People who run rack servers need to change a failed power supply while the server keeps running. They need a redundant hot-swap power supply module, mains to DC, for a 1U server. Two sit side by side. Either must carry the whole load, and a failed one must not drag down the shared outputs.

A technician unplugs the cord, frees the module with a thumb and pulls it into the aisle without tools. The new one locks by itself and must not mate upside down. It runs day and night in clean room air, which enters at the connector end and leaves toward the aisle.

This is a middle-priced product: cost matters, but not at the expense of safety. The maker assembles and tests electronics, and buys cast, machined, moulded, pressed, extruded and cut parts, windings, harnesses and finishes from regular suppliers.

| Item | Target or limit |
|---|---|
| Volume | 100,000 a year |
| Bay opening | 55.5 mm wide, 41 mm high |
| Bay's latch slot, left wall | front edge 9.5 mm behind module's face, 22 to 31 mm above floor |
| Bay connector | takes a 1.6 mm board edge, 44 mm wide, 2.54 mm pitch; mid-plane 34.4 mm above floor; edge ends 239 mm behind module's face |
| Reach into the aisle | 35 mm at most |
| Mains | 100 to 240 V, IEC 60320 C14 inlet |
| Outputs | 12 V within 5% at 30 A; 5 V standby at 2.5 A |
| Hold-up at full load | 12 ms or more |
| Cooling air | 45 °C at entry, rise 15 K at most |
| Pull by hand | 150 N |
| Thumb force to release | 5 to 20 N |
| Mass | 1.0 kg at most |
| Safety | IEC 62368-1, reinforced insulation from mains to outputs |

---

**What the bay and the load ask for**

I size the main converter for 400 W, which is 33 A at 12 V, and the standby supply for 3 A, a tenth or more above the brief. The worst case for heat is 100 V mains, where I estimate a loss of 46 W. Holding the air to a 15 K rise takes 46 / (1.11 × 1007 × 15) = 2.7 l/s. I aim for 3.2 l/s, which gives about 13 K.

The case is 54.5 × 40.2 mm. The connector's plane lies 34.4 mm up, far above the middle, so an inverted module presents its edge near 6 mm and cannot mate.

**A board under the roof, a fan at the aisle**

The connector's height puts the main board close under the top, with its parts hanging down. Its upper face is 5 mm below the outside of the case, and 32.8 mm remain between its parts side and the lid.

The fan could sit at either end. A 40 mm fan at the connector end would stand across the board's plane and block the way to the card edge. It therefore goes behind the front panel and pulls air along the whole board. A 30 mm fan would fit between the sheets, but has only 56% of the face area. The 40 × 28 mm fan is taller than the 38.6 mm between top and floor, so each sheet has a window for it.

The front grille has 13 openings of about 6.7 × 7 mm, roughly 600 mm², so the air leaves at about 5 m/s. The rear has 38 holes of 5 mm, 746 mm² in all. Foam beside the fan stops most of the air from running back round it.

**Two shells of one sheet**

The chassis is the top, both walls, the front panel and the fan's lugs in one piece. The lid is the floor, two lips and the rear grille. A separate front panel would need its own fasteners in the path of the pull. Both are galvanised steel, 0.8 mm thick. Aluminium would save about 0.2 kg, which the mass limit does not need.

At this volume both come from progressive dies. That asks for one thickness, one inside radius of 0.8 mm, and reliefs where round holes come close to a bend. Side and lid screws bite in drawn collars. Sheet and collar together are 1.8 mm deep, which is 3.6 turns of M3, so I hold the tightening torque to 0.4 N m.

**Holding and letting go**

A pivoted lever would need an axle, a spring and a catch. One leaf of hard 301 stainless strip, 0.8 mm thick, does all three jobs. It is riveted inside the left wall. Its catch stands out 1.8 mm through a window, with a ramp for entry and a front edge square to the pull. With the module's front hard against the bay's right wall, 0.8 mm still engages.

An arm from the leaf passes over the inlet and out through a slot, where a PC-ABS tab is moulded on. The thumb pushes the tab toward the handle until the arm meets the slot's end, 3.7 mm away. The blade is 17 mm wide and flexes over about 20 mm. Turning it 5.4° plus 1° of preload takes 140,000 N·mm² × 0.112 / (20 × 51.5), about 15 N. At 16 N the net section through the rivet holes sees 16 × 63 / 1.26 = 800 MPa. Soft strip would take a set there. Full-hard 301 yields at about 965 MPa, but the holes raise the stress at their edges, so repeated presses are to be tested. I estimate that the catch then lies 0.4 mm below the wall's face.

The handle is a U of 5 mm mild steel rod, bent, tapped at both ends and powder coated. Taken as a simple beam over its 29 mm pitch, it sees 150 × 29 / 4 / 12.27 = 89 MPa at 150 N. The panel passes the pull to the top and, through its bottom flange and one screw, to the lid.

**From mains to 12 V**

A capacitor fed straight from rectified 100 V mains would have to give 5.2 J between 141 and 100 V. That takes about 1,050 µF, rated for the 339 V peak of 240 V mains. A boost stage charges 220 µF to 390 V instead, in one can of 25 × 25 mm. It also draws a sine current.

A resonant half bridge with a 17:1:1 transformer makes the 12 V. Feedback returns through an optocoupler. ORing transistors are to keep a failed module off the shared outputs, which has to be proved with one module shorted. A small flyback supplies standby power. On the card edge the ground fingers are long and the enable finger is short, so the output stops before the power contacts part. The fingers and the small parts of these circuits aren't in the model yet.

The main board is 51 mm wide, in four layers of 2 oz copper. Two upright cards add about a quarter to its area. One serves the mains side and the other the output side, so neither card bridges the insulation.

**Heat and high voltage in a narrow case**

The bridge, boost transistor, boost diode and two half-bridge transistors lose 8 + 4 + 2 + 3 = 17 W. They share one sink of extruded 6063, 81 mm long, with six fins along the air. I estimate 90 °C on it at 45 °C entry.

I set 6.4 mm as the least creepage from mains to outputs. Two folded channels of 0.25 mm flame-retardant polycarbonate film line the steel round the mains parts and lap by 5 mm in height. Film and foam are cut with steel-rule dies. The earth lead has a standoff of its own, and enough slack to part last.

**What is bought**

The fan, inlet, lamp, wound parts, semiconductors, clinched standoffs, solder-in posts and screws are bought, in catalogue sizes. Clinched heads and countersunk screws keep the sliding faces nearly flush.

**Order of assembly**

1. Clinch the standoffs, then rivet in the leaf with its tab.
2. Fit the handle, lamp, and fan with its foam strip and upper pad.
3. Snap in the inlet, close the lower foam pad over its mains leads, screw down the earth lug and lay in the chassis liner.
4. Screw the power devices to the sink and the sink to the board, then solder the devices, large parts, posts and cards.
5. Screw in the board, plug in the leads and tie the sleeves.
6. Close the lined lid with five screws, test earth and insulation, burn in, and label.

**Check against the brief**

| Target | Verdict |
|---|---|
| Volume | Met in the choice of processes; not costed |
| Bay opening | Met: 54.85 × 40.3 mm with the catch pressed in, counting the lid's seating tab and the label |
| Latch slot | Met: catch edge at 10 mm, 24.8 to 28.3 mm up |
| Connector | Met: 1.6 × 44 mm edge, ending at 239 mm |
| Reach into aisle | Met: 29.5 mm |
| Mains and C14 inlet | Inlet met; voltage range to be tested |
| Outputs | Sized for 33 A and 3 A; regulation to be tested |
| Hold-up | Missed with a capacitor 20% low: about 11 ms at the brief's load. At full capacitance about 13 ms at 400 W, if the bridge regulates down to 310 V |
| Air rise | To be tested: 13 K at 3.2 l/s |
| Pull of 150 N | Rod met at 89 MPa against a yield of 235 MPa; panel, its bends and the latch, if pulled while still engaged, to be tested |
| Release force | To be tested: about 15 to 16 N |
| Mass | To be weighed: about 0.75 kg |
| Safety | To be tested; the sleeves of the fan and lamp leads, tied to the mains-side card, must be shown to give reinforced insulation |
| Running day and night | Life of fan and capacitor in 45 °C air to be worked out |

The weak spots are these:
- **Hold-up:** a capacitor 20% low leaves only about 12 ms at the brief's load from a steady 390 V, and about 11 ms from the ripple's trough near 381 V. It needs more capacitance, or a bridge that regulates lower. 220 µF at 450 V is also a lot for a 25 × 25 mm can, so a supplier has to confirm it.
- **Standby heat:** the fan rests in standby, and I estimate 120 °C on the 5 V converter and the flyback's rectifier at 3 A. Copper pours are their only cooling. Unless the ratings of parts and board allow that, the fan must turn slowly in standby.
- **Threads:** the collars give few turns, so the torque limit matters.
- **Air leaks:** the way for the fan and lamp leads under the lower foam pad stays partly open. The pad should reach the floor, with slits for the sleeves.

design.py (build123d, millimetres) builds the pieces and their assembly, and ends with product, the parts list, where each made piece names the folder of its shop programs. Its other words: bodies: what moves as one, the first standing still; joins: how the copies of a body hold; joints: a tree, each at 0 in the pose drawn; flexible: thin and springy; stops: copies that meet at the end of a range; cables: drawn only; order: each copy with the way it comes from, and how far; show: about six seconds of the product at work; set: formed after fitting; part_of: the larger machine; in_place: wound, tied or threaded where it sits; limbs: a latch, tab or flap that bends as part of its piece; yearly: how many are made in a year; spec: the ratings, loads, sizes and flows of such a product; turn: leaves its place by turning; tools: tool points with their payload. Part 1 of 2:

FILE: design.py
"""Slim 1U hot-swap power supply module, 400 W. x across, y from the front panel to the card edge, z up."""
from math import cos, radians, sin, tan

from build123d import *

# Case, of one sheet thickness and one inside bend radius
W, H, L = 54.5, 40.2, 230
T, R = 0.8, 0.8
BEND = R + T
INNER = W / 2 - T - 0.05  # outside of the flanges that lie within the side walls
FACE = INNER - BEND  # half width of front panel, floor and rear grille, between their bends
OVERHANG, OVERHANG_R, WALL_R = 10, 2, 1.5
FLANGE_Z, FLANGE_L = (3.2, 37.6), 8
FLANGE_NOTCH = ((2.5, FLANGE_L), (32.5, H - BEND))  # in the left flange, for the latch
PEG, PEG_D, PEG_H, PEG_HOLE = (4.3, 18), 2, 0.45, 2.2
CELL_W, CELL_H, CELL_R, CELL_PITCH = 6.7, 7, 0.4, (7.55, 7.85)
GRILLE_X, GRILLE_Z = 4.1, 5.2  # middle of the lowest, leftmost cell
COLUMNS, ROWS = [GRILLE_X + i * CELL_PITCH[0] for i in range(3)], [GRILLE_Z + j * CELL_PITCH[1] for j in range(5)]
CELLS = [(x, z) for x in COLUMNS for z in ROWS[1:-1]]
END_CELLS, LOW_CELL_TOP = [(x - CELL_W / 2, x + CELL_W / 2) for x in COLUMNS[1:]], ROWS[0] + CELL_H / 2
SLOT_X, SLOT_Z = (-23.8, -13), 35.2
OPENINGS = [(SLOT_X, SLOT_Z), *[(xs, ROWS[-1] - CELL_H / 2) for xs in END_CELLS]]
LAMP_X, SPARE_X, LAMP_Z, LAMP_HOLE, LAMP_L = -2.8, -9.1, 35.4, 4.6, 3.5
OPEN_ANGLES = (0, 60)  # how far the top and bottom cells and the latch slot run round the panel's bends
EASE_W, EASE_ANGLES = 3, (18, 68)  # reliefs in the upper bend over the two round holes
BEND_CUTS = [(xs, OPEN_ANGLES) for xs, _ in OPENINGS] + [((x - EASE_W / 2, x + EASE_W / 2), EASE_ANGLES) for x in (LAMP_X, SPARE_X)]
LABEL, LABEL_T, LABEL_R = ((-25.5, 12), (62.5, 210)), 0.1, 0.5

# Screws and standoffs
M3, M3_CLEAR, M3_DRILL, CSK_D, CSK_CONE, COLLAR_H = 3, 3.4, 2.5, 5.4, 120, 1
CASE_SCREW_L, SPRING_WASHER, FRONT_SCREW = 4, 0.6, (11.4, 5)
LIP_SCREW, REAR_SCREW = (114.5, 6), (224.5, 20.5)  # y, z
POSTS, POST_D, POST_PILOT = [(-22, 59), (15, 90), (-4, 123), (2, 192)], 5.5, 4.2  # the posts, and the two screws under the label
STANDOFFS, STANDOFF_AF, STANDOFF_D, STANDOFF_L = [(-18, 225), (16, 225)], 6.4, 5.4, 5
EARTH, EARTH_AF, EARTH_D, EARTH_L, M4 = (16.3, 13.4), 7.9, 7.1, 6, 4
HEX_TURN, HEAD_PROUD, CLINCH_FIT, TERMINAL_T, WASHER_T = 50, 0.1, 0.09, 0.8, 0.5

# Lid
LIP_H, LIP_LOW, LIP_Y = 10, 2.6, (9, L - 3)
SEAT_X, SEAT_Y, SEAT_R = 27.6, (88, 94), 1.5
SEAT_GAP = (SEAT_Y[0] - 1, SEAT_Y[1] + 1)
REAR_H, EAR_Z, EAR_L = 31.5, (13, 28), 10
VENT_D, VENT_PITCH, VENT_Z, VENT_COLUMNS, VENT_ROWS = 5, (5.9, 5.2), 6, 8, 5  # staggered
VENTS = [(p.position.X, VENT_Z + j * VENT_PITCH[1]) for j in range(VENT_ROWS) for p in GridLocations(*VENT_PITCH, VENT_COLUMNS - j % 2, 1)]

# Fan 40 x 28 with the standard holes, 32 apart
FAN, FAN_L, FAN_PITCH, FAN_BORE, HUB_D = 40, 28, 32, 38, 21
FAN_X, FAN_Y, FAN_Z = 3.7, 24, H / 2
FAN_HOLES = [FAN_X - FAN_PITCH / 2, FAN_X + FAN_PITCH / 2]
FAN_SCREW_Z, FAN_CLEAR, FAN_SCREW_L, FAN_SCREW_HEAD = FAN_Z + FAN_PITCH / 2, 3.2, 8, 1.3
FAN_INSERTS = [(x - FAN_X, -FAN_PITCH / 2, FAN_L) for x in FAN_HOLES]
LUG_Y, LUG_W, LUG_Z = FAN_Y + FAN_L, 7.6, 32.6
WINDOW_X, WINDOW_Y, WINDOW_STEP = (FAN_X - 20.6, FAN_X + 20.6), (23, 53), (14.5, 22)
LID_WINDOW = ((WINDOW_X[0], INNER), (FAN_Y - 0.5, LUG_Y + 0.5))

# Flame-retardant foam shuts the ways round the fan: two pads on the left, which hold the mains leads between them, and a strip on the right
BAFFLE_L, BAFFLE_R, MAINS_D, MAINS_Z = 10, 0.5, 2.4, 22
PAD_T, PAD_H = 10, 16
PAD_Z = [MAINS_Z + s * (PAD_H + MAINS_D) / 2 for s in (1, -1)]
STRIP_T, STRIP_H, STRIP_Z = 3, 28, 25

# Inlet, IEC 60320 C14, standing upright
INLET_X, INLET_Z, INLET_CUT, INLET_FLANGE, INLET_L = -12.8, 17, (20, 27.5), (23, 30.5, 3), 15.5
RECESS, RECESS_L, RECESS_CHAMFER = (16.3, 24.25), 17, 4.5
PIN, PIN_PITCH, PIN_OFFSET, PIN_L, EARTH_PIN_L, TAG_Y = (4, 2), 14, 4, 12, 15, 21

# Handle
ROD, HANDLE_X, HANDLE_Z, HANDLE_PITCH, HANDLE_OUT, HANDLE_R = 5, 3.3, 6.2, 29, 27, 6
HANDLE_TAP, HANDLE_DRILL = 6, 8

# Latch
LEAF_T, LEAF_R = 0.8, 3.2
LEAF_X, LEAF_Y, LEAF_Z, LEAF_TOP = -W / 2 + T, (10, 55), 16, 33
ROOT_Y, RIVETS, RIVET_D, RIVET_HOLE, RIVET_HEAD = 46, [(50, 20.3), (50, 28.7)], 2.5, 2.6, 4.4
CATCH_Y, CATCH_Z, CATCH_R, CATCH_ANGLE, CATCH_GAP = (LEAF_Y[0], 19), 31, 4.8, 30, 1.5
CATCH_PROUD, CATCH_RAMP = 1.8, 7.8
CATCH_SLOPE = CATCH_PROUD / sin(radians(CATCH_ANGLE))  # of the wing, beyond the wall's face
CATCH_FLAT = CATCH_SLOPE + (T - CATCH_R * (1 - cos(radians(CATCH_ANGLE)))) / sin(radians(CATCH_ANGLE))
CATCH_TIP_Z = CATCH_Z - (CATCH_R + LEAF_T) * sin(radians(CATCH_ANGLE)) - CATCH_FLAT * cos(radians(CATCH_ANGLE))
CATCH_WINDOW = ((CATCH_Y[0] - 0.7, CATCH_Y[1] + 0.7), (CATCH_TIP_Z - 0.7, CATCH_Z + 0.7))
CATCH_CUT = ((CATCH_Y[0], CATCH_Y[1] + CATCH_GAP), (LEAF_Z, CATCH_Z + 0.5))
ARM_X, ARM_Y, ARM_Z, RIB_X, FOLD_Y = -16.7, 18, 38.2, -20, (3.5, 28)
JOGGLE_Y, JOGGLE_ANGLE, JOGGLE_FLAT, TONGUE_Y, KEY_HOLE = -2.2, 30, 1, -13, 2
JOGGLE_DROP = (2 * LEAF_R + LEAF_T) * (1 - cos(radians(JOGGLE_ANGLE))) + JOGGLE_FLAT * sin(radians(JOGGLE_ANGLE))
ARM_LEFT = LEAF_X + LEAF_R + LEAF_T
TAB_X, TAB_Y, TAB_H, TAB_SHOULDER, TAB_NOSE, TAB_DRAFT = (-24.5, -15.7), (-7, -19.5), 4, -12.5, 3.4, 1
TAB_AT = ((ARM_LEFT + ARM_X) / 2, TONGUE_Y + 3, ARM_Z - JOGGLE_DROP - LEAF_T / 2)
LATCH_SET = 1  # degrees that the free blade is bent toward the wall at its root: its preload
# The blade flexes between its rivets and its fold. At the end of the slot, with 16 N on the tab, the catch lies 0.4 below the wall's face
PIVOT_Y, LATCH_SWING = 38.5, 5.4

# Main board, hanging parts downward: its own x is the product's -x, its y the product's y
BOARD_W, BOARD_Y, BOARD_T = 51, (55.5, L), 1.6
EDGE_W, EDGE_L, EDGE_BEVEL, BEVEL_ANGLE = 44, 9, 1.1, 20
BOARD_Z, DECK_Z, LEAD_L = H - STANDOFF_L, H - STANDOFF_L - BOARD_T, BOARD_T + 1.5

# Two channels of insulating film round the mains parts; the lid's covers its lips and laps 5 over the other
FILM, LINER_R, LINER_HOLE, LINER_Y = 0.25, 1, 7, (BOARD_Y[0], 217)
CHASSIS_LINER_Z, LID_LINER_Z, COLLAR_HOLE = 12, 17, 5
LINER_NOTCH = (POSTS[0][0] + LINER_HOLE / 2, POSTS[0][1] + LINER_HOLE / 2, BOARD_Z)

# Extruded heat sink for 17 W, with the devices screwed on over thermal paste
SINK_X, SINK_Y, SINK_W, SINK_WALL, DEVICE_Z = -12, (96, 177), 12.5, 4.5, 16
FIN_T, FIN_PITCH = 1.1, 4.2
FIN_REACH = [(-SINK_W, 0)] * 3 + [(-SINK_W, 5)] + [(-9, 5)] * 2  # the upper fins reach over the devices and stay clear of the lid's screw
FIN_Z = [DEVICE_Z + (k - 1.5) * FIN_PITCH for k in range(len(FIN_REACH))]
FOOT_X, FOOT_Y, REBATE = -8.5, (SINK_Y[0] + 3.5, SINK_Y[1] - 3.5), (2.5, 2)
BRIDGE_Y, BOOST_FET_Y, BOOST_DIODE_Y, SENSOR_Y, HALF_BRIDGE_Y = 109, 126, 137, 145.5, [154, 165]
DEVICE_Y = [BRIDGE_Y, BOOST_FET_Y, BOOST_DIODE_Y, SENSOR_Y, *HALF_BRIDGE_Y]
FEET = [(SINK_X + FOOT_X, y) for y in FOOT_Y]

# Large parts: lead diameter, and the leads in the order of their pin numbers
PITCH, HOLE_PLAY, PACK_TAB, BRIDGE_T, SENSOR_T = 2.54, 0.3, 2.6, 3.5, 0.5
BRIDGE_LEADS = (1.3, [(1.9, k * PITCH) for k in (-3, -1, 1, 3)])
FET_LEADS = (0.9, [(2.8, -PITCH), (6.4, 0), (2.8, PITCH)])
DIODE_LEADS = (0.9, [(2.8, -PITCH), (2.8, PITCH)])  # TO-220F-2: cathode left, anode right, seen on its face
SENSOR_LEADS = (0.5, [(2, -PITCH / 2), (2, PITCH / 2)])
CHOKE_AT, CHOKE_LEADS = (3.5, 111.5), (1.1, [(5, -4), (-5, 4)])
BULK_AT, BULK_D, BULK_H, BULK_LEAD_L, BULK_LEADS = (8, 140), 25, 25, 4, (1.7, [(0, 5), (0, -5)])
TRANSFORMER_AT = (-2, 193)  # leaves a lane open before the fins
TRANSFORMER_LEADS = (1.7, [(-5.6, -12), (0, -12), *[(x + dx, 12) for x in (-10, 0, 10) for dx in (-1.6, 1.6)]])

# Two upright cards on right-angle headers: length, height, middle y, header positions with a pin
CARD_X, CARD_T, CARD_LIFT, HEADER_X, HEADER_H, HEADER_PIN, HEADER_HOLE = 23.8, 1.6, 1, 20.9, 4, 0.64, 1
CONTROL_CARD = (44, 24, 110, [k - 7 for k in range(15) if k not in (11, 12)])
MONITOR_CARD = (42, 29, 200.6, [k - 7.5 for k in range(16)])
CONTROL_PINS = "NEG GPFC VSENSE ACK BOK VCC PGND DIS FB CS LVG HB HVG"
MONITOR_PINS = "VAUX GND FBK ENA V12 ACOK GND FAN IMON 5VSB A0 ISHARE SDA SCL PWR_OK PS_ON"
FAN_PLUG, LAMP_PLUG, MAINS_PLUG = (15.7, 22.2), (17.2, 11.9), (19.5, 71)
# The fan's and the lamp's leads have a sleeve each, tied along the control card's free edge
FAN_SLEEVE, LAMP_SLEEVE, TIE_W, TIE_T, TIE_HOLE, TIES = 3.4, 2.6, 2.5, 1, 3, [(11, 20), (-11, 20)]

MIN, UP, DOWN = (Align.MIN, Align.MIN), (Align.CENTER, Align.CENTER, Align.MIN), (Align.CENTER, Align.CENTER, Align.MAX)
FRONT = Plane.XZ  # sketch x, y are the product's x, z; its normal points out of the front


def span(xs, ys, mode=Mode.ADD):
    """A rectangle between two x and two y."""
    with Locations((min(xs), min(ys))):
        return Rectangle(abs(xs[1] - xs[0]), abs(ys[1] - ys[0]), align=MIN, mode=mode)


def folded(plane, points, t=T, r=R):
    """Section of a bent strip through the corners of its outer face, turning left."""
    with BuildSketch(plane) as section:
        with BuildLine():
            FilletPolyline(*points, radius=r + t)
            offset(amount=t, side=Side.LEFT)
        make_face()
    return section.sketch


def on_wall(side, y, z, x=W / 2):
    """A place on the right (1) or left (-1) side, with z pointing out."""
    return Location((side * x, y, z), (0, 90 * side, 0))


def from_below(x, y, z=0):
    return Location((x, y, z), (180, 0, 0))


def countersunk(hole=M3_CLEAR, head=CSK_D):
    CounterSinkHole(hole / 2, head / 2, depth=T, counter_sink_angle=CSK_CONE)


def tapped_collar():
    """3.6 turns of thread, as much as the sheet gives; its screw is tightened to 0.4 N m."""
    Cylinder((M3 + T) / 2, T + COLLAR_H, align=DOWN)
    Hole(M3 / 2, T + COLLAR_H)


def make_chassis():
    with BuildPart() as chassis:
        # Top and side walls, with the overhang that shields the card edge
        extrude(folded(FRONT, [(W / 2, T), (W / 2, H), (-W / 2, H), (-W / 2, T)]), L, dir=(0, 1, 0))
        fillet(chassis.edges().filter_by(Axis.X).group_by(Axis.Z)[0], WALL_R)
        with BuildSketch(Plane.XY.offset(H)) as overhang:
            span((BEND - W / 2, W / 2 - BEND), (L, L + OVERHANG))
            fillet(overhang.vertices().group_by(Axis.Y)[-1], OVERHANG_R)
        extrude(amount=-T)
        # Front panel, folded down from the top; pegs on its side flanges lock into the walls
        with BuildSketch(Plane.XY.offset(H)):
            span((BEND - W / 2, W / 2 - BEND), (0, BEND + T))
        extrude(amount=-T, mode=Mode.SUBTRACT)
        extrude(folded(Plane.YZ, [(BEND + T, H), (0, H), (0, T), (FLANGE_L, T)]), FACE, both=True)
        extrude(folded(Plane.XY.offset(FLANGE_Z[0]), [(-INNER, FLANGE_L), (-INNER, 0), (INNER, 0), (INNER, FLANGE_L)]),
                FLANGE_Z[1] - FLANGE_Z[0], dir=(0, 0, 1))
        with Locations(*[on_wall(s, *PEG) for s in (1, -1)]):
            Hole(PEG_HOLE / 2, T)
        with Locations(*[on_wall(s, *PEG, INNER) for s in (1, -1)]):
            Cylinder(PEG_D / 2, PEG_H, align=UP)
            with Locations((0, 0, -T)):
                Cylinder(PEG_D / 2, PEG_H, align=UP, mode=Mode.SUBTRACT)
        with BuildSketch(Plane.YZ.offset(-INNER)):
            span(*FLANGE_NOTCH)
        extrude(amount=T, mode=Mode.SUBTRACT)
        # Its bottom flange, screwed to the lid, takes the pull of handle and cord
        with Locations(from_below(*FRONT_SCREW, T)):
            tapped_collar()
        # Grille, inlet, lamp and handle holes; the top and bottom cells and the latch slot run through the bends
        with BuildSketch(FRONT):
            with Locations(*CELLS):
                RectangleRounded(CELL_W, CELL_H, CELL_R)
            for xs, z in OPENINGS:
                span(xs, (z, H - BEND))
            for xs in END_CELLS:
                span(xs, (T + BEND, LOW_CELL_TOP))
            with Locations((INLET_X, INLET_Z)):
                RectangleRounded(*INLET_CUT, CELL_R)
            with Locations((LAMP_X, LAMP_Z), (SPARE_X, LAMP_Z)):
                Circle(LAMP_HOLE / 2)
            with Locations((HANDLE_X, HANDLE_Z), (HANDLE_X, HANDLE_Z + HANDLE_PITCH)):
                Circle(M3_CLEAR / 2)
        extrude(amount=-BEND, mode=Mode.SUBTRACT)
        for xs, angles, z in [(*cut, H - BEND) for cut in BEND_CUTS] + [(xs, (-OPEN_ANGLES[1], 0), T + BEND) for xs in END_CELLS]:
            with BuildSketch(Plane.YZ.offset(xs[0])):
                Polygon((BEND, z), *[(BEND - 3 * cos(radians(a)), z + 3 * sin(radians(a))) for a in angles[::-1]], align=None)
            extrude(amount=xs[1] - xs[0], dir=(1, 0, 0), mode=Mode.SUBTRACT)
        # Holes for the standoffs; fan window, and the two lugs folded down from its rear edge
        with BuildSketch(Plane.XY.offset(H)):
            span(WINDOW_X, WINDOW_Y)
            span((WINDOW_STEP[0], WINDOW_X[1]), (WINDOW_STEP[1], WINDOW_Y[1]))
            for x in FAN_HOLES:
                span((x - LUG_W / 2 - T, x + LUG_W / 2 + T), (WINDOW_Y[0], LUG_Y + BEND + T / 2))
            with Locations(*STANDOFFS):
                Circle(STANDOFF_D / 2)
            with Locations(EARTH):
                Circle(EARTH_D / 2)
        extrude(amount=-T, mode=Mode.SUBTRACT)
        for x in FAN_HOLES:
            extrude(folded(Plane.YZ.offset(x), [(LUG_Y + BEND + T, H), (LUG_Y, H), (LUG_Y, LUG_Z)]), LUG_W / 2, both=True)
            with Locations(Location((x, LUG_Y, FAN_SCREW_Z), (90, 0, 0))):
                Hole(FAN_CLEAR / 2, T)
        # Countersinks for screws and rivets, and the window of the catch
        with Locations(*[(x, y, H) for x, y in POSTS], *[on_wall(s, *at) for s in (1, -1) for at in (LIP_SCREW, REAR_SCREW)]):
            countersunk()
        with Locations(*[on_wall(-1, *at) for at in RIVETS]):
            countersunk(RIVET_HOLE, RIVET_HEAD)
        with BuildSketch(Plane.YZ.offset(-W / 2)):
            span(*CATCH_WINDOW)
        extrude(amount=T, mode=Mode.SUBTRACT)
    return chassis.part


def make_lid():
    with BuildPart() as lid:
        # Floor with two lips, which stay low under the front panel's flanges
        extrude(folded(FRONT, [(-INNER, LIP_H), (-INNER, 0), (INNER, 0), (INNER, LIP_H)]), LIP_Y[1], dir=(0, 1, 0))
        with BuildSketch(Plane.YZ):
            span((0, LIP_Y[0]), (LIP_LOW, LIP_H))
        extrude(amount=INNER, both=True, mode=Mode.SUBTRACT)
        # Rear grille with two ears
        extrude(folded(Plane.YZ, [(LIP_Y[1], 0), (L, 0), (L, REAR_H)]), FACE, both=True)
        extrude(folded(Plane.XY.offset(EAR_Z[0]), [(INNER, L - EAR_L), (INNER, L), (-INNER, L), (-INNER, L - EAR_L)]),
                EAR_Z[1] - EAR_Z[0], dir=(0, 0, 1))
        with BuildSketch(FRONT.offset(-L)):
            with Locations(*VENTS):
                Circle(VENT_D / 2)
        extrude(amount=T, mode=Mode.SUBTRACT)
        # Fan window, through the right bend
        with BuildSketch():
            span(*LID_WINDOW)
        extrude(amount=LIP_LOW, mode=Mode.SUBTRACT)
        # A tab, left flat in a gap of the right lip, seats the lid on the wall's edge
        with BuildSketch():
            span((FACE - T, INNER), SEAT_GAP)
        extrude(amount=LIP_H, mode=Mode.SUBTRACT)
        with BuildSketch() as seat:
            span((FACE - T, SEAT_X), SEAT_Y)
            fillet(seat.vertices().group_by(Axis.X)[-1], SEAT_R)
        extrude(amount=T)
        with Locations(from_below(*FRONT_SCREW)):
            countersunk()
        with Locations(*[on_wall(s, *at, INNER) for s in (1, -1) for at in (LIP_SCREW, REAR_SCREW)]):
            tapped_collar()
    return lid.part


def make_latch_leaf():
    drop, catch = radians(JOGGLE_ANGLE), radians(CATCH_ANGLE)
    with BuildPart() as leaf:
        # Spring blade along the left wall
        with BuildSketch(Plane.YZ.offset(LEAF_X)):
            span(LEAF_Y, (LEAF_Z, LEAF_TOP))
            span(*CATCH_CUT, Mode.SUBTRACT)
            with Locations(*RIVETS):
                Circle(RIVET_HOLE / 2, mode=Mode.SUBTRACT)
        extrude(amount=LEAF_T)
        # Catch: a wing bent outward. Its front edge, square to the pull, runs unbroken through the wall; its rear corner is cut to a ramp
        back, nose = LEAF_X + LEAF_T, (LEAF_T * cos(catch) - W / 2 - CATCH_PROUD, CATCH_TIP_Z)
        corner = CATCH_Z - (CATCH_R + LEAF_T) * tan(catch / 2)
        extrude(folded(FRONT.offset(-CATCH_Y[0]), [nose, (back, corner), (back, LEAF_TOP)], LEAF_T, CATCH_R), CATCH_Y[1] - CATCH_Y[0], dir=(0, 1, 0))
        with BuildSketch(Plane((nose[0], CATCH_Y[1], nose[1]), x_dir=(0, -1, 0), z_dir=(-cos(catch), 0, sin(catch)))):
            Polygon((0, 0), (CATCH_RAMP, 0), (0, CATCH_SLOPE), align=None)
        extrude(amount=LEAF_T, mode=Mode.SUBTRACT)
        # Arm, folded over the inlet; the fold runs back as a rib, so that the catch follows the tab however hard it is pressed
        for x, start, end in ((ARM_X, FOLD_Y[0], ARM_Y), (RIB_X, ARM_Y, FOLD_Y[1])):
            extrude(folded(FRONT.offset(-start), [(x, ARM_Z), (LEAF_X, ARM_Z), (LEAF_X, LEAF_TOP)], LEAF_T, LEAF_R), end - start, dir=(0, 1, 0))
        # It goes out through the slot and is joggled down into the tab
        with BuildSketch(Plane.YZ.offset(ARM_LEFT)):
            with BuildLine():
                flat = Line((FOLD_Y[0], ARM_Z), (JOGGLE_Y, ARM_Z))
                down = JernArc(flat @ 1, flat % 1, LEAF_R + LEAF_T, JOGGLE_ANGLE)
                slope = PolarLine(down @ 1, JOGGLE_FLAT, direction=(-cos(drop), -sin(drop)))
                level = JernArc(slope @ 1, slope % 1, LEAF_R, -JOGGLE_ANGLE)
                Line(level @ 1, (TONGUE_Y, ARM_Z - JOGGLE_DROP))
                offset(amount=LEAF_T, side=Side.LEFT)
            make_face()
        extrude(amount=ARM_X - ARM_LEFT, dir=(1, 0, 0))
        with Locations(TAB_AT):
            Cylinder(KEY_HOLE / 2, TAB_H, mode=Mode.SUBTRACT)
    return leaf.part


def tab_body():
    """About the hole in the latch arm that keys it."""
    (left, right), (rear, tip) = TAB_X, TAB_Y
    with BuildPart() as tab:
        with BuildSketch():
            with Locations((-TAB_AT[0], -TAB_AT[1])):
                Polygon((left, rear), (left, TAB_SHOULDER), (left + 2.3, TAB_SHOULDER - 1.8), (right - TAB_NOSE, tip), (right, tip), (right, rear), align=None)
        extrude(amount=TAB_H / 2, dir=(0, 0, 1), taper=TAB_DRAFT)
        corners = tab.edges().filter_by(Plane.XY, reverse=True).sort_by(Axis.Y)
        fillet(corners[:4], 1.8)
        fillet(tab.edges().group_by(Axis.Z)[-1], 0.3)
        mirror(about=Plane.XY)
        with Locations((right - 2.7 - TAB_AT[0], TONGUE_Y - 2.6 - TAB_AT[1], -TAB_H / 2)):
            Cone(1.3, 1.2, 1.9, align=UP, mode=Mode.SUBTRACT)  # nose cored from below
        fillet(tab.edges(Select.LAST).sort_by(Axis.Z)[-1], 0.5)
    return tab.part


def latch_in_tab():
    return Pos(*TAB_AT).inverse() * make_latch_leaf()

def make_release_tab():
    with BuildPart() as tab:
        add(tab_body())
        add(latch_in_tab(), mode=Mode.SUBTRACT)
    return tab.part


def make_handle():
    with BuildPart() as handle:
        with BuildLine(Plane.YZ) as loop:
            FilletPolyline((0, 0), (-HANDLE_OUT, 0), (-HANDLE_OUT, HANDLE_PITCH), (0, HANDLE_PITCH), radius=HANDLE_R)
        with BuildSketch(FRONT):
            Circle(ROD / 2)
        sweep(path=loop.line)
        with Locations(*[Location((0, 0, z), (-90, 0, 0)) for z in (0, HANDLE_PITCH)]):
            Hole(M3 / 2, HANDLE_TAP)
            Hole(M3_DRILL / 2, HANDLE_DRILL)
    return handle.part


def die_cut(sides, t, r):
    with BuildPart() as sheet:
        with BuildSketch() as outline:
            span(*sides)
            fillet(outline.vertices(), r)
        extrude(amount=t)
    return sheet.part


def make_label():
    return die_cut(LABEL, LABEL_T, LABEL_R)


def baffle(height):
    return (-height / 2, height / 2), (-BAFFLE_L, 0)


def make_baffle_pad():
    return die_cut(baffle(PAD_H), PAD_T, BAFFLE_R)


def make_baffle_strip():
    return die_cut(baffle(STRIP_H), STRIP_T, BAFFLE_R)


def film_channel(x, web, edge):
    """From its web at one height to its two edges at another."""
    return extrude(folded(FRONT.offset(-LINER_Y[0]), [(x, edge), (x, web), (-x, web), (-x, edge)], FILM, R - FILM), LINER_Y[1] - LINER_Y[0], dir=(0, 1, 0))


def round_corners(film):
    fillet(film.edges().filter_by(lambda edge: abs(edge.length - FILM) < 1e-4), LINER_R)


def make_chassis_liner():
    """Over the board's solder side and down both walls; the posts locate it."""
    with BuildPart() as liner:
        add(film_channel(W / 2 - T, H - T, CHASSIS_LINER_Z))
        with Locations(LINER_NOTCH):
            Box(W, L, H, align=(Align.MAX, Align.MAX, Align.MIN), mode=Mode.SUBTRACT)
        round_corners(liner)
        with Locations(*[(x, y, H) for x, y in POSTS[1:]]):
            Hole(LINER_HOLE / 2, BEND)
    return liner.part


def make_lid_liner():
    """On the floor and up both lips; the screws' collars locate it."""
    with BuildPart() as liner:
        add(film_channel(T - INNER, T, LID_LINER_Z))
        round_corners(liner)
        with Locations(on_wall(1, *LIP_SCREW)):
            Hole(COLLAR_HOLE / 2, W)
    return liner.part


def make_heat_sink():
    """The devices lie on the face x = 0; the fins run along the air."""
    with BuildPart() as sink:
        extrude(FRONT.offset(-SINK_Y[0]) * sink_section(), SINK_Y[1] - SINK_Y[0], dir=(0, 1, 0))
        with Locations(*[on_wall(1, y, DEVICE_Z, 0) for y in DEVICE_Y], *[from_below(FOOT_X, y) for y in FOOT_Y]):
            Hole(M3 / 2, SINK_WALL + 1)
    return sink.part


def sink_section():
    with BuildSketch() as section:
        span((-SINK_WALL, 0), (0, FIN_Z[-1]))
        span((-SINK_W, 0), (0, SINK_WALL))
        for xs, z in zip(FIN_REACH, FIN_Z):
            span(xs, (z - FIN_T / 2, z + FIN_T / 2))
        span((-REBATE[0], 0), (0, REBATE[1]), Mode.SUBTRACT)  # keeps the foot away from the devices' pads
        fillet(section.vertices(), 0.5)
    return section.sketch


def board_outline():
    with BuildSketch() as outline:
        span((-BOARD_W / 2, BOARD_W / 2), BOARD_Y)
        span((-EDGE_W / 2, EDGE_W / 2), (BOARD_Y[1], BOARD_Y[1] + EDGE_L))
        fillet(outline.vertices(), 1)
    return outline.sketch


def make_main_board():
    seats = [((SINK_X, BRIDGE_Y), BRIDGE_LEADS), ((SINK_X, BOOST_DIODE_Y), DIODE_LEADS), *[((SINK_X, y), FET_LEADS) for y in (BOOST_FET_Y, *HALF_BRIDGE_Y)],
             ((SINK_X, SENSOR_Y), SENSOR_LEADS), (CHOKE_AT, CHOKE_LEADS), (BULK_AT, BULK_LEADS), (TRANSFORMER_AT, TRANSFORMER_LEADS)]
    with BuildPart() as board:
        with BuildSketch():
            add(board_outline())
            with Locations(*FEET, *[(-x, y) for x, y in STANDOFFS]):
                Circle(M3_CLEAR / 2, mode=Mode.SUBTRACT)
            with Locations(*[(-x, y) for x, y in POSTS]):
                Circle(POST_PILOT / 2 + 0.05, mode=Mode.SUBTRACT)
            for (x, y), (d, leads) in seats:
                with Locations(*[(x + dx, y + dy) for dx, dy in leads]):
                    Circle((d + HOLE_PLAY) / 2, mode=Mode.SUBTRACT)
            with Locations(*[(HEADER_X, y + k * PITCH) for _, _, y, pins in (CONTROL_CARD, MONITOR_CARD) for k in pins]):
                Circle(HEADER_HOLE / 2, mode=Mode.SUBTRACT)
        extrude(amount=BOARD_T)
        # Lead-in bevel on both faces of the card edge
        tip, rise = BOARD_Y[1] + EDGE_L, EDGE_BEVEL * tan(radians(BEVEL_ANGLE))
        with BuildSketch(Plane.YZ):
            Polygon((tip - EDGE_BEVEL, 0), (tip, 0), (tip, rise), align=None)
            Polygon((tip - EDGE_BEVEL, BOARD_T), (tip, BOARD_T - rise), (tip, BOARD_T), align=None)
        extrude(amount=EDGE_W / 2, both=True, mode=Mode.SUBTRACT)
    return board.part


def card_outline(length, height, *_):
    with BuildSketch() as outline:
        RectangleRounded(length, height, 1, align=(Align.CENTER, Align.MIN))
    return outline.sketch


def make_card(card, ties=()):
    with BuildPart() as board:
        extrude(card_outline(*card), CARD_T)
        with Locations(*[(-k * PITCH, HEADER_H - CARD_LIFT, CARD_T) for k in card[3]]):
            Hole(HEADER_HOLE / 2)
        for at in ties:
            with Locations(at):
                Hole(TIE_HOLE / 2)
    return board.part


def make_control_card():
    return make_card(CONTROL_CARD, TIES)


def make_monitor_card():
    return make_card(MONITOR_CARD)


# Bought parts, to their catalogue sizes

def leads(d, places, top=1, length=LEAD_L):
    with Locations(*[(x, y, -length) for x, y in places]):
        Cylinder(d / 2, length + top, align=UP)


def make_header(card):
    pins = card[3]
    with BuildPart() as header:
        Box(PITCH, (pins[-1] - pins[0] + 1) * PITCH, PITCH, align=UP)
        for k in pins:
            with BuildSketch(FRONT.offset(-k * PITCH)):
                span((-HEADER_PIN / 2, HEADER_PIN / 2), (-LEAD_L, HEADER_H))
                span((-HEADER_PIN / 2, CARD_X - HEADER_X + 1), (HEADER_H - HEADER_PIN / 2, HEADER_H + HEADER_PIN / 2))
            extrude(amount=HEADER_PIN / 2, both=True)
    return header.part


def make_power_pack(d, places):
    """TO-220 full pack, insulated all round; a middle leg is formed forward for creepage."""
    with BuildPart() as pack:
        with BuildSketch(FRONT):
            span((0, PACK_TAB), (3.5, DEVICE_Z + 3.3))
            span((0, 4.7), (3.5, DEVICE_Z - 3.5))
        extrude(amount=5.1, both=True)
        with Locations(on_wall(1, 0, DEVICE_Z, PACK_TAB)):
            Hole(1.6)
        leads(d, places, 4)
        if len(places) == 3:
            with Locations((places[1][0] + d / 2, 0, 4)):
                Box(3, d, d, align=(Align.MAX, Align.CENTER, Align.CENTER))
    return pack.part


def make_bridge():
    with BuildPart() as bridge:
        with BuildSketch(Plane.YZ) as body:
            span((-11, 11), (2, DEVICE_Z + 4.5))
            chamfer(body.vertices().group_by(Axis.Y)[-1].sort_by(Axis.X)[0], 3)  # marks the plus lead
            with Locations((0, DEVICE_Z)):
                Circle(1.8, mode=Mode.SUBTRACT)
        extrude(amount=BRIDGE_T)
        leads(*BRIDGE_LEADS, 3)
    return bridge.part


def make_thermistor():
    with BuildPart() as sensor:
        with BuildSketch(Plane.YZ):
            span((-1.5, 1.5), (6, DEVICE_Z))
            with Locations((0, DEVICE_Z)):
                Circle(2.75)
                Circle(1.6, mode=Mode.SUBTRACT)
        extrude(amount=SENSOR_T)
        with Locations((0, 0, 6)):
            Box(3, 4, 5, align=(Align.MIN, Align.CENTER, Align.MIN))
        leads(*SENSOR_LEADS, 7)
    return sensor.part


def make_cable_tie():
    """As drawn tight round the card's edge and the two sleeves, about the middle of its hole."""
    edge, reach = CONTROL_CARD[1] - TIES[0][1], CARD_T + FAN_SLEEVE + LAMP_SLEEVE
    with BuildPart() as tie:
        with BuildSketch(Plane.YZ) as loop:
            span((-TIE_T / 2, edge + TIE_T), (-TIE_T, reach + TIE_T))
            fillet(loop.vertices(), 1.5 * TIE_T)
            span((TIE_T / 2, edge), (0, reach), Mode.SUBTRACT)
        extrude(amount=TIE_W / 2, both=True)
        with Locations((0, edge, reach / 2 + 1)):
            Box(4.5, 4, 4.5, align=(Align.CENTER, Align.MIN, Align.CENTER))
    return tie.part


def make_boost_choke():
    with BuildPart() as choke:
        with Locations(Location((0, 0, 16), (0, 90, 0))):
            Cylinder(14.5, 15)
            Hole(5)
        fillet(choke.edges().filter_by(GeomType.CIRCLE), 3)
        Box(14, 16, 2, align=UP)
        leads(*CHOKE_LEADS)
    return choke.part


def make_bulk_capacitor():
    with BuildPart() as can:
        Cylinder(BULK_D / 2, BULK_H, align=UP)
        fillet(can.edges().filter_by(GeomType.CIRCLE), 1)
        leads(*BULK_LEADS, length=BULK_LEAD_L)
    return can.part


def make_transformer():
    with BuildPart() as transformer:
        Box(32, 28, 2, align=UP)
        Box(32, 22, 27, align=UP)
        with Locations((0, 0, 6)):
            Cylinder(13.8, 17, align=UP, mode=Mode.SUBTRACT)
            Cylinder(13, 17, align=UP)
        leads(*TRANSFORMER_LEADS)
    return transformer.part


def make_fan_frame():
    """Axis along z; the outlet and the motor's struts are at z = 0."""
    with BuildPart() as frame:
        with BuildSketch():
            RectangleRounded(FAN, FAN, 2.5)
        extrude(amount=FAN_L)
        # Pockets between the flanges, beside the corner ribs
        with BuildSketch(FRONT):
            for s in (1, -1):
                Polygon(*[(s * x, z) for x, z in [(7.3, 8), (9.5, 3.5), (16, 3.5), (16, FAN_L - 3.5), (9.5, FAN_L - 3.5), (7.3, FAN_L - 8)][::s]], align=None)
        extrude(amount=FAN / 2, both=True, mode=Mode.SUBTRACT)
        Cylinder(FAN / 2, FAN_L, align=UP)
        with GridLocations(FAN_PITCH, FAN_PITCH, 2, 2):
            Cylinder(3, FAN_L, align=UP)
            Hole(M3_CLEAR / 2)
        with Locations(*FAN_INSERTS):
            Cylinder(M3_CLEAR / 2, FAN_SCREW_L, align=DOWN)
            Hole(M3 / 2, FAN_SCREW_L)
        Hole(FAN_BORE / 2)
        Cylinder(HUB_D / 2, 3, align=UP)
        Cylinder(4, 18, align=UP)
        for angle in (45, -45):
            Box(FAN_BORE + 1, 1.5, 3, rotation=(0, 0, angle), align=UP)
    return frame.part


def make_fan_rotor():
    with BuildPart() as rotor:
        with BuildSketch(Plane.XY.offset(8)) as blades:
            with PolarLocations(HUB_D / 2 - 1, 5):
                Rectangle((FAN_BORE - HUB_D) / 2 + 0.4, 1.8, align=(Align.MIN, Align.CENTER))
        for blade in blades.sketch.faces():
            add(Solid.extrude_linear_with_rotation(blade, (0, 0, 0), (0, 0, 16), 65))
        with Locations((0, 0, 3.5)):
            Cylinder(HUB_D / 2, FAN_L - 5, align=UP)
        Cylinder(4.05, 18.05, align=UP, mode=Mode.SUBTRACT)
        fillet(rotor.edges().group_by(Axis.Z)[-1], 2)
    return rotor.part


INLET_PINS = [(-PIN_OFFSET / 2, PIN_PITCH / 2), (-PIN_OFFSET / 2, -PIN_PITCH / 2), (PIN_OFFSET / 2, 0)]  # live, neutral, earth


def make_inlet():
    """IEC 60320 C14, snap-in; the panel's face is y = 0."""
    with BuildPart() as inlet:
        with BuildSketch(FRONT):
            RectangleRounded(*INLET_FLANGE[:2], 1.5)
        extrude(amount=INLET_FLANGE[2])
        with BuildSketch(FRONT):
            RectangleRounded(INLET_CUT[0] - 0.2, INLET_CUT[1] - 0.2, 1)
        extrude(amount=-INLET_L)
        with BuildSketch(Plane.YZ):
            for s in (1, -1):
                z = INLET_CUT[1] / 2
                Polygon(*[(T + 0.05, s * (z - 0.2)), (5, s * (z - 0.2)), (T + 0.05, s * (z + 0.5))][::s], align=None)
        extrude(amount=4, both=True)
        with BuildSketch(FRONT.offset(INLET_FLANGE[2])) as recess:
            Rectangle(*RECESS)
            chamfer(recess.vertices().group_by(Axis.X)[-1], RECESS_CHAMFER)
            fillet(recess.vertices().group_by(Axis.X)[0], 1)
        extrude(amount=-RECESS_L, mode=Mode.SUBTRACT)
        with BuildSketch(FRONT):
            with Locations(*INLET_PINS):
                Rectangle(*PIN)
        extrude(amount=-INLET_L, mode=Mode.SUBTRACT)
    return inlet.part


def make_inlet_pin(length):
    floor = RECESS_L - INLET_FLANGE[2]
    with BuildPart() as pin:
        with BuildSketch(FRONT.offset(length - floor)):
            Rectangle(*PIN)
        extrude(amount=floor - length - INLET_L)
        chamfer(pin.edges().group_by(Axis.Y)[0], 0.5)
        with Locations((0, INLET_L, 0)):
            Box(PIN[0], TAG_Y - INLET_L, 0.8, align=(Align.CENTER, Align.MIN, Align.CENTER))
    return pin.part


def make_lamp_holder():
    """Snap-in bezel; the panel's face is z = 0."""
    r = LAMP_HOLE / 2 - 0.05
    with BuildPart() as holder:
        with BuildSketch(FRONT):
            Polygon((1.48, -LAMP_L), (r, -LAMP_L), (r, -3), (r + 0.35, -T - 0.05), (r, -T - 0.05), (r, 0), (3.1, 0), (3.1, 0.4), (2.8, 0.7), (1.48, 0.7), align=None)
        revolve(axis=Axis.Z)
    return holder.part


def make_lamp():
    """It is pushed into the holder from behind, up to its rim."""
    with BuildPart() as lamp:
        with Locations((0, 0, -LAMP_L)):
            Cylinder(1.5, LAMP_L + 0.8, align=UP)
            Cylinder(1.9, 1, align=DOWN)
        fillet(lamp.edges().group_by(Axis.Z)[-1], 1.4)
        with Locations((-1, 0, -LAMP_L), (1, 0, -LAMP_L)):
            Box(0.5, 0.5, 5.5, align=DOWN)
    return lamp.part


def make_standoff(flats, d, length, thread):
    """Self-clinching; the sheet's outer face is z = 0."""
    with BuildPart() as standoff:
        # The head sinks flush and drives the sheet into a groove beneath it
        with BuildSketch() as head:
            RegularPolygon(flats / 2, 6, major_radius=False, rotation=HEX_TURN)
            fillet(head.vertices(), 0.6)
        extrude(amount=HEAD_PROUD)
        Cylinder((d + CLINCH_FIT) / 2, T, align=DOWN)
        Cylinder(d / 2, length, align=DOWN)
        with Locations((0, 0, HEAD_PROUD)):
            CounterSinkHole(thread / 2, thread / 2 + 0.3, counter_sink_angle=90)
    return standoff.part


def make_post():
    with BuildPart() as post:
        Cylinder(POST_D / 2, STANDOFF_L - T, align=UP)
        Cylinder(POST_PILOT / 2, BOARD_T, align=DOWN)
        Hole(M3 / 2)
    return post.part


def make_case_screw():
    cone = (CSK_D - M3) / 2 / tan(radians(CSK_CONE / 2))
    with BuildPart() as screw:
        Cone(M3 / 2, CSK_D / 2, cone, align=DOWN)
        Cylinder(M3 / 2, CASE_SCREW_L, align=DOWN)
        add(make_cross(), mode=Mode.SUBTRACT)
    return screw.part


def make_cross():
    with BuildPart() as cross:
        Box(3, 0.7, 1.5, align=DOWN)
        Box(0.7, 3, 1.5, align=DOWN)
        Cone(0.5, 1.5, 1.5, align=DOWN, mode=Mode.INTERSECT)
    return cross.part


def make_pan_screw(d, length, washer=0, low=None):
    """ISO 7045, or with a low head; a captive spring washer, pressed flat, adds to the head."""
    head, height = {M3: (5.6, low or 2.4), M4: (8, 3.1)}[d]
    with BuildPart() as screw:
        Cylinder(head / 2, washer + height, align=UP)
        fillet(screw.edges().group_by(Axis.Z)[-1], height / 2)
        Cylinder(d / 2, length - washer, align=DOWN)
        with Locations((0, 0, washer + height)):
            add(make_cross(), mode=Mode.SUBTRACT)
    return screw.part


def make_washer():
    with BuildPart() as washer:
        Cylinder(3.5, WASHER_T, align=UP)
        Hole(1.6)
    return washer.part


def make_rivet():
    """As set."""
    with BuildPart() as rivet:
        Cone(RIVET_HOLE / 2, RIVET_HEAD / 2, (RIVET_HEAD - RIVET_HOLE) / 2 / tan(radians(CSK_CONE / 2)), align=DOWN)
        Cylinder(RIVET_D / 2, T + LEAF_T, align=DOWN)
        with Locations((0, 0, -T - LEAF_T)):
            Cylinder(0.75 * RIVET_D, 0.4 * RIVET_D, align=DOWN)
    return rivet.part


def make_earth_lug():
    with BuildPart() as lug:
        with BuildSketch():
            Circle(4)
            span((-11, 0), (-2, 2))
            Circle(2.15, mode=Mode.SUBTRACT)
        extrude(amount=TERMINAL_T)
        with Locations(Location((-8.5, 0, 1.8), (0, 90, 0))):
            Cylinder(1.7, 5)
    return lug.part


def make_toothed_washer():
    with BuildPart() as washer:
        with BuildSketch():
            Circle(4)
            Circle(2.15, mode=Mode.SUBTRACT)
            with PolarLocations(4, 9):
                Rectangle(2, 0.8, mode=Mode.SUBTRACT)
        extrude(amount=WASHER_T)
    return washer.part


if __name__ == "__main__":
    board = Location((0, 0, BOARD_Z), (0, 180, 0))
    deck = board * Pos(0, 0, BOARD_T)  # the board's component side
    fan = Location((FAN_X, FAN_Y, FAN_Z), (-90, 0, 0))
    inlet = Pos(INLET_X, 0, INLET_Z)
    lamp = Location((LAMP_X, 0, LAMP_Z), (90, 0, 0))
    earth = from_below(*EARTH, H - EARTH_L)
    feet = [Location((HANDLE_X, T, HANDLE_Z + z), (-90, 0, 0)) for z in (0, HANDLE_PITCH)]
    cards = [deck * Plane((CARD_X, card[2], CARD_LIFT), x_dir=(0, -1, 0), z_dir=(-1, 0, 0)).location for card in (CONTROL_CARD, MONITOR_CARD)]
    devices = [(BRIDGE_Y, BRIDGE_T), *[(y, PACK_TAB) for y in (BOOST_FET_Y, BOOST_DIODE_Y, *HALF_BRIDGE_Y)]]
    case_screws = [Pos(*p, H) for p in POSTS] + [on_wall(s, *p) for s in (1, -1) for p in (LIP_SCREW, REAR_SCREW)] + [from_below(*FRONT_SCREW)]
    short_screw, screw = (make_pan_screw(M3, length, SPRING_WASHER) for length in (6, 8))
    case_screw, fan_screw, washer = make_case_screw(), make_pan_screw(M3, FAN_SCREW_L, low=FAN_SCREW_HEAD), make_washer()
    fet, mains_pin, rivet, post = make_power_pack(*FET_LEADS), make_inlet_pin(PIN_L), make_rivet(), make_post()
    standoff, pad, tie = make_standoff(STANDOFF_AF, STANDOFF_D, STANDOFF_L, M3), make_baffle_pad(), make_cable_tie()
    assembly = Compound(children=[
        Location() * make_chassis(),  # Chassis-1
        Location() * make_lid(),  # Lid-1
        Location() * make_latch_leaf(),  # Latch leaf-1
        Pos(*TAB_AT) * make_release_tab(),  # Release tab-1
        *[on_wall(-1, *at) * rivet for at in RIVETS],  # Rivet
        Pos(HANDLE_X, 0, HANDLE_Z) * make_handle(),  # Handle-1
        *[at * washer for at in feet],  # Handle washer
        *[at * Pos(0, 0, WASHER_T) * short_screw for at in feet],  # Handle screw
        inlet * make_inlet(),  # Inlet-1
        *[inlet * Pos(x, 0, z) * mains_pin for x, z in INLET_PINS[:2]],  # Mains pin
        inlet * Pos(INLET_PINS[2][0], 0, 0) * make_inlet_pin(EARTH_PIN_L),  # Earth pin-1
        lamp * make_lamp_holder(),  # Lamp holder-1
        lamp * make_lamp(),  # Status lamp-1
        Pos(*EARTH, H) * make_standoff(EARTH_AF, EARTH_D, EARTH_L, M4),  # Earth standoff-1
        earth * make_earth_lug(),  # Earth lug-1
        earth * Pos(0, 0, TERMINAL_T) * make_toothed_washer(),  # Toothed washer-1
        earth * Pos(0, 0, TERMINAL_T + WASHER_T) * make_pan_screw(M4, 6),  # Earth screw-1
        fan * make_fan_frame(),  # Fan frame-1
        fan * make_fan_rotor(),  # Fan rotor-1
        *[Location((x, LUG_Y + T, FAN_SCREW_Z), (-90, 0, 0)) * fan_screw for x in FAN_HOLES],  # Fan screw
        *[on_wall(-1, LUG_Y, z, FAN / 2 - FAN_X) * pad for z in PAD_Z],  # Baffle pad
        on_wall(1, LUG_Y, STRIP_Z, FAN / 2 + FAN_X) * make_baffle_strip(),  # Baffle strip-1
        *[Pos(*at, H) * standoff for at in STANDOFFS],  # Standoff
        Location() * make_chassis_liner(),  # Chassis liner-1
        Location() * make_lid_liner(),  # Lid liner-1
        board * make_main_board(),  # Main board-1
        *[Pos(*at, BOARD_Z) * post for at in POSTS],  # Board post
        *[deck * Pos(-x, y) * short_screw for x, y in STANDOFFS],  # Board screw
        deck * Pos(SINK_X, 0) * make_heat_sink(),  # Heat sink-1
        *[Pos(-x, y, BOARD_Z) * short_screw for x, y in FEET],  # Sink screw
        deck * Pos(SINK_X, BRIDGE_Y) * make_bridge(),  # Bridge rectifier-1

        deck * Pos(SINK_X, BOOST_FET_Y) * fet,  # Boost transistor-1
        deck * Pos(SINK_X, BOOST_DIODE_Y) * make_power_pack(*DIODE_LEADS),  # Boost diode-1
        *[deck * Pos(SINK_X, y) * fet for y in HALF_BRIDGE_Y],  # Half-bridge transistor
        *[deck * on_wall(1, y, DEVICE_Z, SINK_X + t) * screw for y, t in devices],  # Device screw
        deck * Pos(SINK_X, SENSOR_Y) * make_thermistor(),  # Thermistor-1
        deck * on_wall(1, SENSOR_Y, DEVICE_Z, SINK_X + SENSOR_T) * short_screw,  # Sink screw-3
        deck * Pos(*CHOKE_AT) * make_boost_choke(),  # Boost choke-1
        deck * Pos(*BULK_AT) * make_bulk_capacitor(),  # Bulk capacitor-1
        deck * Pos(*TRANSFORMER_AT) * make_transformer(),  # Transformer-1
        deck * Pos(HEADER_X, CONTROL_CARD[2]) * make_header(CONTROL_CARD),  # Control header-1
        deck * Pos(HEADER_X, MONITOR_CARD[2]) * make_header(MONITOR_CARD),  # Monitor header-1
        cards[0] * make_control_card(),  # Control card-1
        cards[1] * make_monitor_card(),  # Monitor card-1
        *[cards[0] * Pos(*at) * tie for at in TIES],  # Cable tie
        *[at * case_screw for at in case_screws],  # Case screw
        Pos(0, 0, H) * make_label(),  # Label-1
    ])


def thread(male, d, pitch, length):
    return [{"male": male, "d": d, "pitch": pitch, "from": [0, 0, 0], "to": [0, 0, -length]}]


def sprung_screw(length):
    return {"bought": f"pan head screw M3x{length} with captive spring washer, cross recess", "material": "steel", "finish": "zinc steel",
            "threads": thread(True, M3, 0.5, length - SPRING_WASHER)}


def copies(name, *numbers):
    return [f"{name}-{n}" for n in numbers]


def put(names, way, travel=45):
    return {"put": names if isinstance(names, list) else [names], "from": way, "travel": travel}


def wire(d, finish, *points):
    """A lead through (x, y, z, direction) points."""
    return {"d": d, "finish": finish, "through": [["case", list(p[:3]), list(p[3])] for p in points]}


def mains_lead(finish, tag_z, x, plug_y, low):
    """From a tag of the inlet, between the two foam pads and along the wall, clear of the fan's intake, to the plug on the board."""
    return wire(MAINS_D, finish, (INLET_X - PIN_OFFSET, TAG_Y - 1.5, INLET_Z + tag_z, LEFT), (x, FAN_Y + 3, INLET_Z + tag_z, BACK),
                *[(x, y, MAINS_Z, BACK) for y in (LUG_Y - BAFFLE_L, LUG_Y)], (x, plug_y - 4, low, BACK), (-MAINS_PLUG[0], plug_y, DECK_Z - 8, ABOVE))


def harness(sleeve, route, cores, plug, pitch):
    """A sleeve, and the cores that run through it from their starts to a plug in the monitor card's front edge."""
    y, z = MONITOR_CARD[2] - plug[0], DECK_Z - CARD_LIFT - plug[1]
    return [wire(sleeve, "black plastic", *route),
            *[wire(1, f"{colour} plastic", start, *route, (CARD_FACE + 2, y, z - pitch * (k - (len(cores) - 1) / 2), BACK)) for k, (colour, start) in enumerate(cores)]]


def tied(x):
    """Through both cable ties."""
    return [(x, CONTROL_CARD[2] - at[0], TIED_Z, BACK) for at in TIES]


LEFT, RIGHT, AHEAD, BACK, BELOW, ABOVE = [-1, 0, 0], [1, 0, 0], [0, -1, 0], [0, 1, 0], [0, 0, -1], [0, 0, 1]
FAN_UNIT = "fan 40 x 28 12 V 7 W 24 CFM 450 Pa, PWM, ball bearings, two M3 inserts, sleeved leads with plug"
INLET_UNIT = "IEC 60320 C14 inlet 250 V 10 A, snap-in"
SINK_PARTS = ["Bridge rectifier-1", "Boost transistor-1", "Boost diode-1", *copies("Half-bridge transistor", 1, 2), "Thermistor-1"]
LARGE_PARTS = ["Boost choke-1", "Bulk capacitor-1", "Transformer-1"]
ON_BOARD = [*SINK_PARTS, *LARGE_PARTS, "Control header-1", "Monitor header-1", *copies("Board post", 1, 2, 3, 4)]
CARD_FACE, TIED_Z = CARD_T - CARD_X, DECK_Z - CARD_LIFT - CONTROL_CARD[1] + FAN_SLEEVE / 2
FAN_ROUTE = [(-21, 38, 3, BACK), (-21, 54, 3, BACK), (-20.5, 80, 6, BACK), *tied(CARD_FACE + FAN_SLEEVE / 2),
             (-20.5, 132, TIED_Z, BACK), (-22.7, 140, TIED_Z, BACK), (-21, 168, TIED_Z, BACK)]
LAMP_ROUTE = [(LAMP_X, 12, LAMP_Z, BACK), (-3, 22, 27, BELOW), (-3, 22, 9, BELOW), (-14, 21, 2.3, LEFT), (-17.8, 24, 2.3, BACK), (-17.8, 54, 2.3, BACK),
              (-17.5, 80, 6, BACK), *tied(CARD_FACE + FAN_SLEEVE + LAMP_SLEEVE / 2), (-20.3, 132, 15, BACK), (-22.3, 140, 15, BACK), (-21, 170, 15, BACK)]

product = {
    "name": "Slim 1U hot-swap power supply module, 400 W",
    "yearly": 100000,
    "part_of": "rack server",
    "pieces": {
        "Chassis": {"folder": "chassis", "material": "galvanised steel DX51D", "finish": "zinc steel"},
        "Lid": {"folder": "lid", "material": "galvanised steel DX51D", "finish": "zinc steel"},
        "Latch leaf": {"folder": "latch_leaf", "material": "stainless spring steel 301", "finish": "stainless steel", "flexible": True},
        "Release tab": {"folder": "release_tab", "material": "PC-ABS V0", "finish": "#6e3032 plastic"},
        "Handle": {"folder": "handle", "material": "mild steel S235", "finish": "black paint"},
        "Label": {"folder": "label", "material": "PET", "finish": "white plastic"},
        "Chassis liner": {"folder": "chassis_liner", "material": "PC V0", "finish": "black plastic", "flexible": True},
        "Lid liner": {"folder": "lid_liner", "material": "PC V0", "finish": "black plastic", "flexible": True},
        "Baffle pad": {"folder": "baffle_pad", "material": "foam", "finish": "black foam"},
        "Baffle strip": {"folder": "baffle_strip", "material": "foam", "finish": "black foam"},
        "Heat sink": {"folder": "heat_sink", "material": "aluminium 6063-T6", "finish": "aluminium"},
        "Main board": {"folder": "main_board", "material": "FR4", "finish": "green plastic"},
        "Control card": {"folder": "control_card", "material": "FR4", "finish": "green plastic"},
        "Monitor card": {"folder": "monitor_card", "material": "FR4", "finish": "green plastic"},
        "Inlet": {"bought": INLET_UNIT, "material": "PA6-GF30 V0", "finish": "black plastic", "grams": 6},
        "Mains pin": {"bought": INLET_UNIT, "material": "brass C260", "finish": "nickel", "grams": 1},
        "Earth pin": {"bought": INLET_UNIT, "material": "brass C260", "finish": "nickel", "grams": 1},
        "Lamp holder": {"bought": "snap-in panel holder for a 3 mm LED", "material": "PA6 V0", "finish": "black plastic", "grams": 0.1},
        "Status lamp": {"bought": "LED 3 mm green and amber 2 V 10 mA, sleeved leads with plug", "material": "PC", "finish": "clear", "grams": 0.1},
        "Fan frame": {"bought": FAN_UNIT, "material": "PBT-GF30 V0", "finish": "black plastic", "grams": 32,
                      "threads": [{"male": False, "d": M3, "pitch": 0.5, "from": [x, y, z], "to": [x, y, z - FAN_SCREW_L]} for x, y, z in FAN_INSERTS]},
        "Fan rotor": {"bought": FAN_UNIT, "material": "PBT-GF30 V0", "finish": "black plastic", "grams": 17},
        "Bridge rectifier": {"bought": "bridge rectifier GBU8J 600 V 8 A, loss 8 W", "finish": "black plastic", "grams": 4},
        "Boost transistor": {"bought": "MOSFET 600 V 99 mohm TO-220 full pack, loss 4 W", "finish": "black plastic", "grams": 2},
        "Boost diode": {"bought": "SiC diode C3D06060F 600 V 6 A TO-220 full pack, loss 2 W", "finish": "black plastic", "grams": 2},
        "Half-bridge transistor": {"bought": "MOSFET 600 V 180 mohm TO-220 full pack, loss 1.5 W", "finish": "black plastic", "grams": 2},
        "Thermistor": {"bought": "NTC thermistor 100k B4250 in an insulated M3 ring lug", "finish": "tin", "grams": 0.5},
        "Boost choke": {"bought": "PFC choke 620 uH 6 A on a 27 mm powder ring, loss 4 W", "finish": "copper", "grams": 55},
        "Bulk capacitor": {"bought": "electrolytic capacitor 220 uF 450 V 105 C, 25 x 25 snap-in, short terminals 4 mm", "finish": "#3a2a22 plastic", "grams": 20},
        "Transformer": {"bought": "LLC transformer PQ32/25 17:1:1, 200 uH with 33 uH leakage, loss 5 W", "finish": "#c9a227 plastic", "grams": 85},
        "Control header": {"bought": "right-angle pin header 1 x 15, 2.54 pitch, two pins left out", "material": "brass C260", "finish": "black plastic", "grams": 1},
        "Monitor header": {"bought": "right-angle pin header 1 x 16, 2.54 pitch", "material": "brass C260", "finish": "black plastic", "grams": 1},
        "Standoff": {"bought": "self-clinching standoff M3x5 for thin sheet", "material": "steel", "finish": "zinc steel", "threads": thread(False, M3, 0.5, STANDOFF_L)},
        "Earth standoff": {"bought": "self-clinching standoff M4x6 for thin sheet", "material": "steel", "finish": "zinc steel", "threads": thread(False, M4, 0.7, EARTH_L)},
        "Board post": {"bought": "solder-in spacer M3 x 4.2, tinned", "material": "brass C360", "finish": "tin",
                       "threads": [{"male": False, "d": M3, "pitch": 0.5, "from": [0, 0, STANDOFF_L - T], "to": [0, 0, -BOARD_T]}]},
        "Case screw": {"bought": "wafer-head countersunk screw M3x4 with locking patch, cross recess", "material": "steel", "finish": "zinc steel", "threads": thread(True, M3, 0.5, CASE_SCREW_L)},
        "Rivet": {"bought": "countersunk rivet 2.5 x 4", "material": "steel", "finish": "zinc steel", "set": True},
        "Earth lug": {"bought": "crimp ring terminal M4, 1 mm2", "material": "copper", "finish": "tin"},
        "Toothed washer": {"bought": "toothed lock washer DIN 6798 A 4.3", "material": "spring steel", "finish": "zinc steel"},
        "Earth screw": {"bought": "ISO7045 M4x6"},
        "Handle washer": {"bought": "ISO7089 M3"},
        "Handle screw": sprung_screw(6),
        "Device screw": sprung_screw(8),
        "Board screw": sprung_screw(6),
        "Sink screw": sprung_screw(6),
        "Fan screw": {"bought": "low pan head screw M3x8 with locking patch, cross recess", "material": "steel", "finish": "zinc steel", "threads": thread(True, M3, 0.5, FAN_SCREW_L)},
        "Cable tie": {"bought": "cable tie 2.5 x 100", "material": "PA6 V0", "finish": "white plastic", "flexible": True},
    },
    "bodies": {"case": ["Chassis-1"], "rotor": ["Fan rotor-1"]},
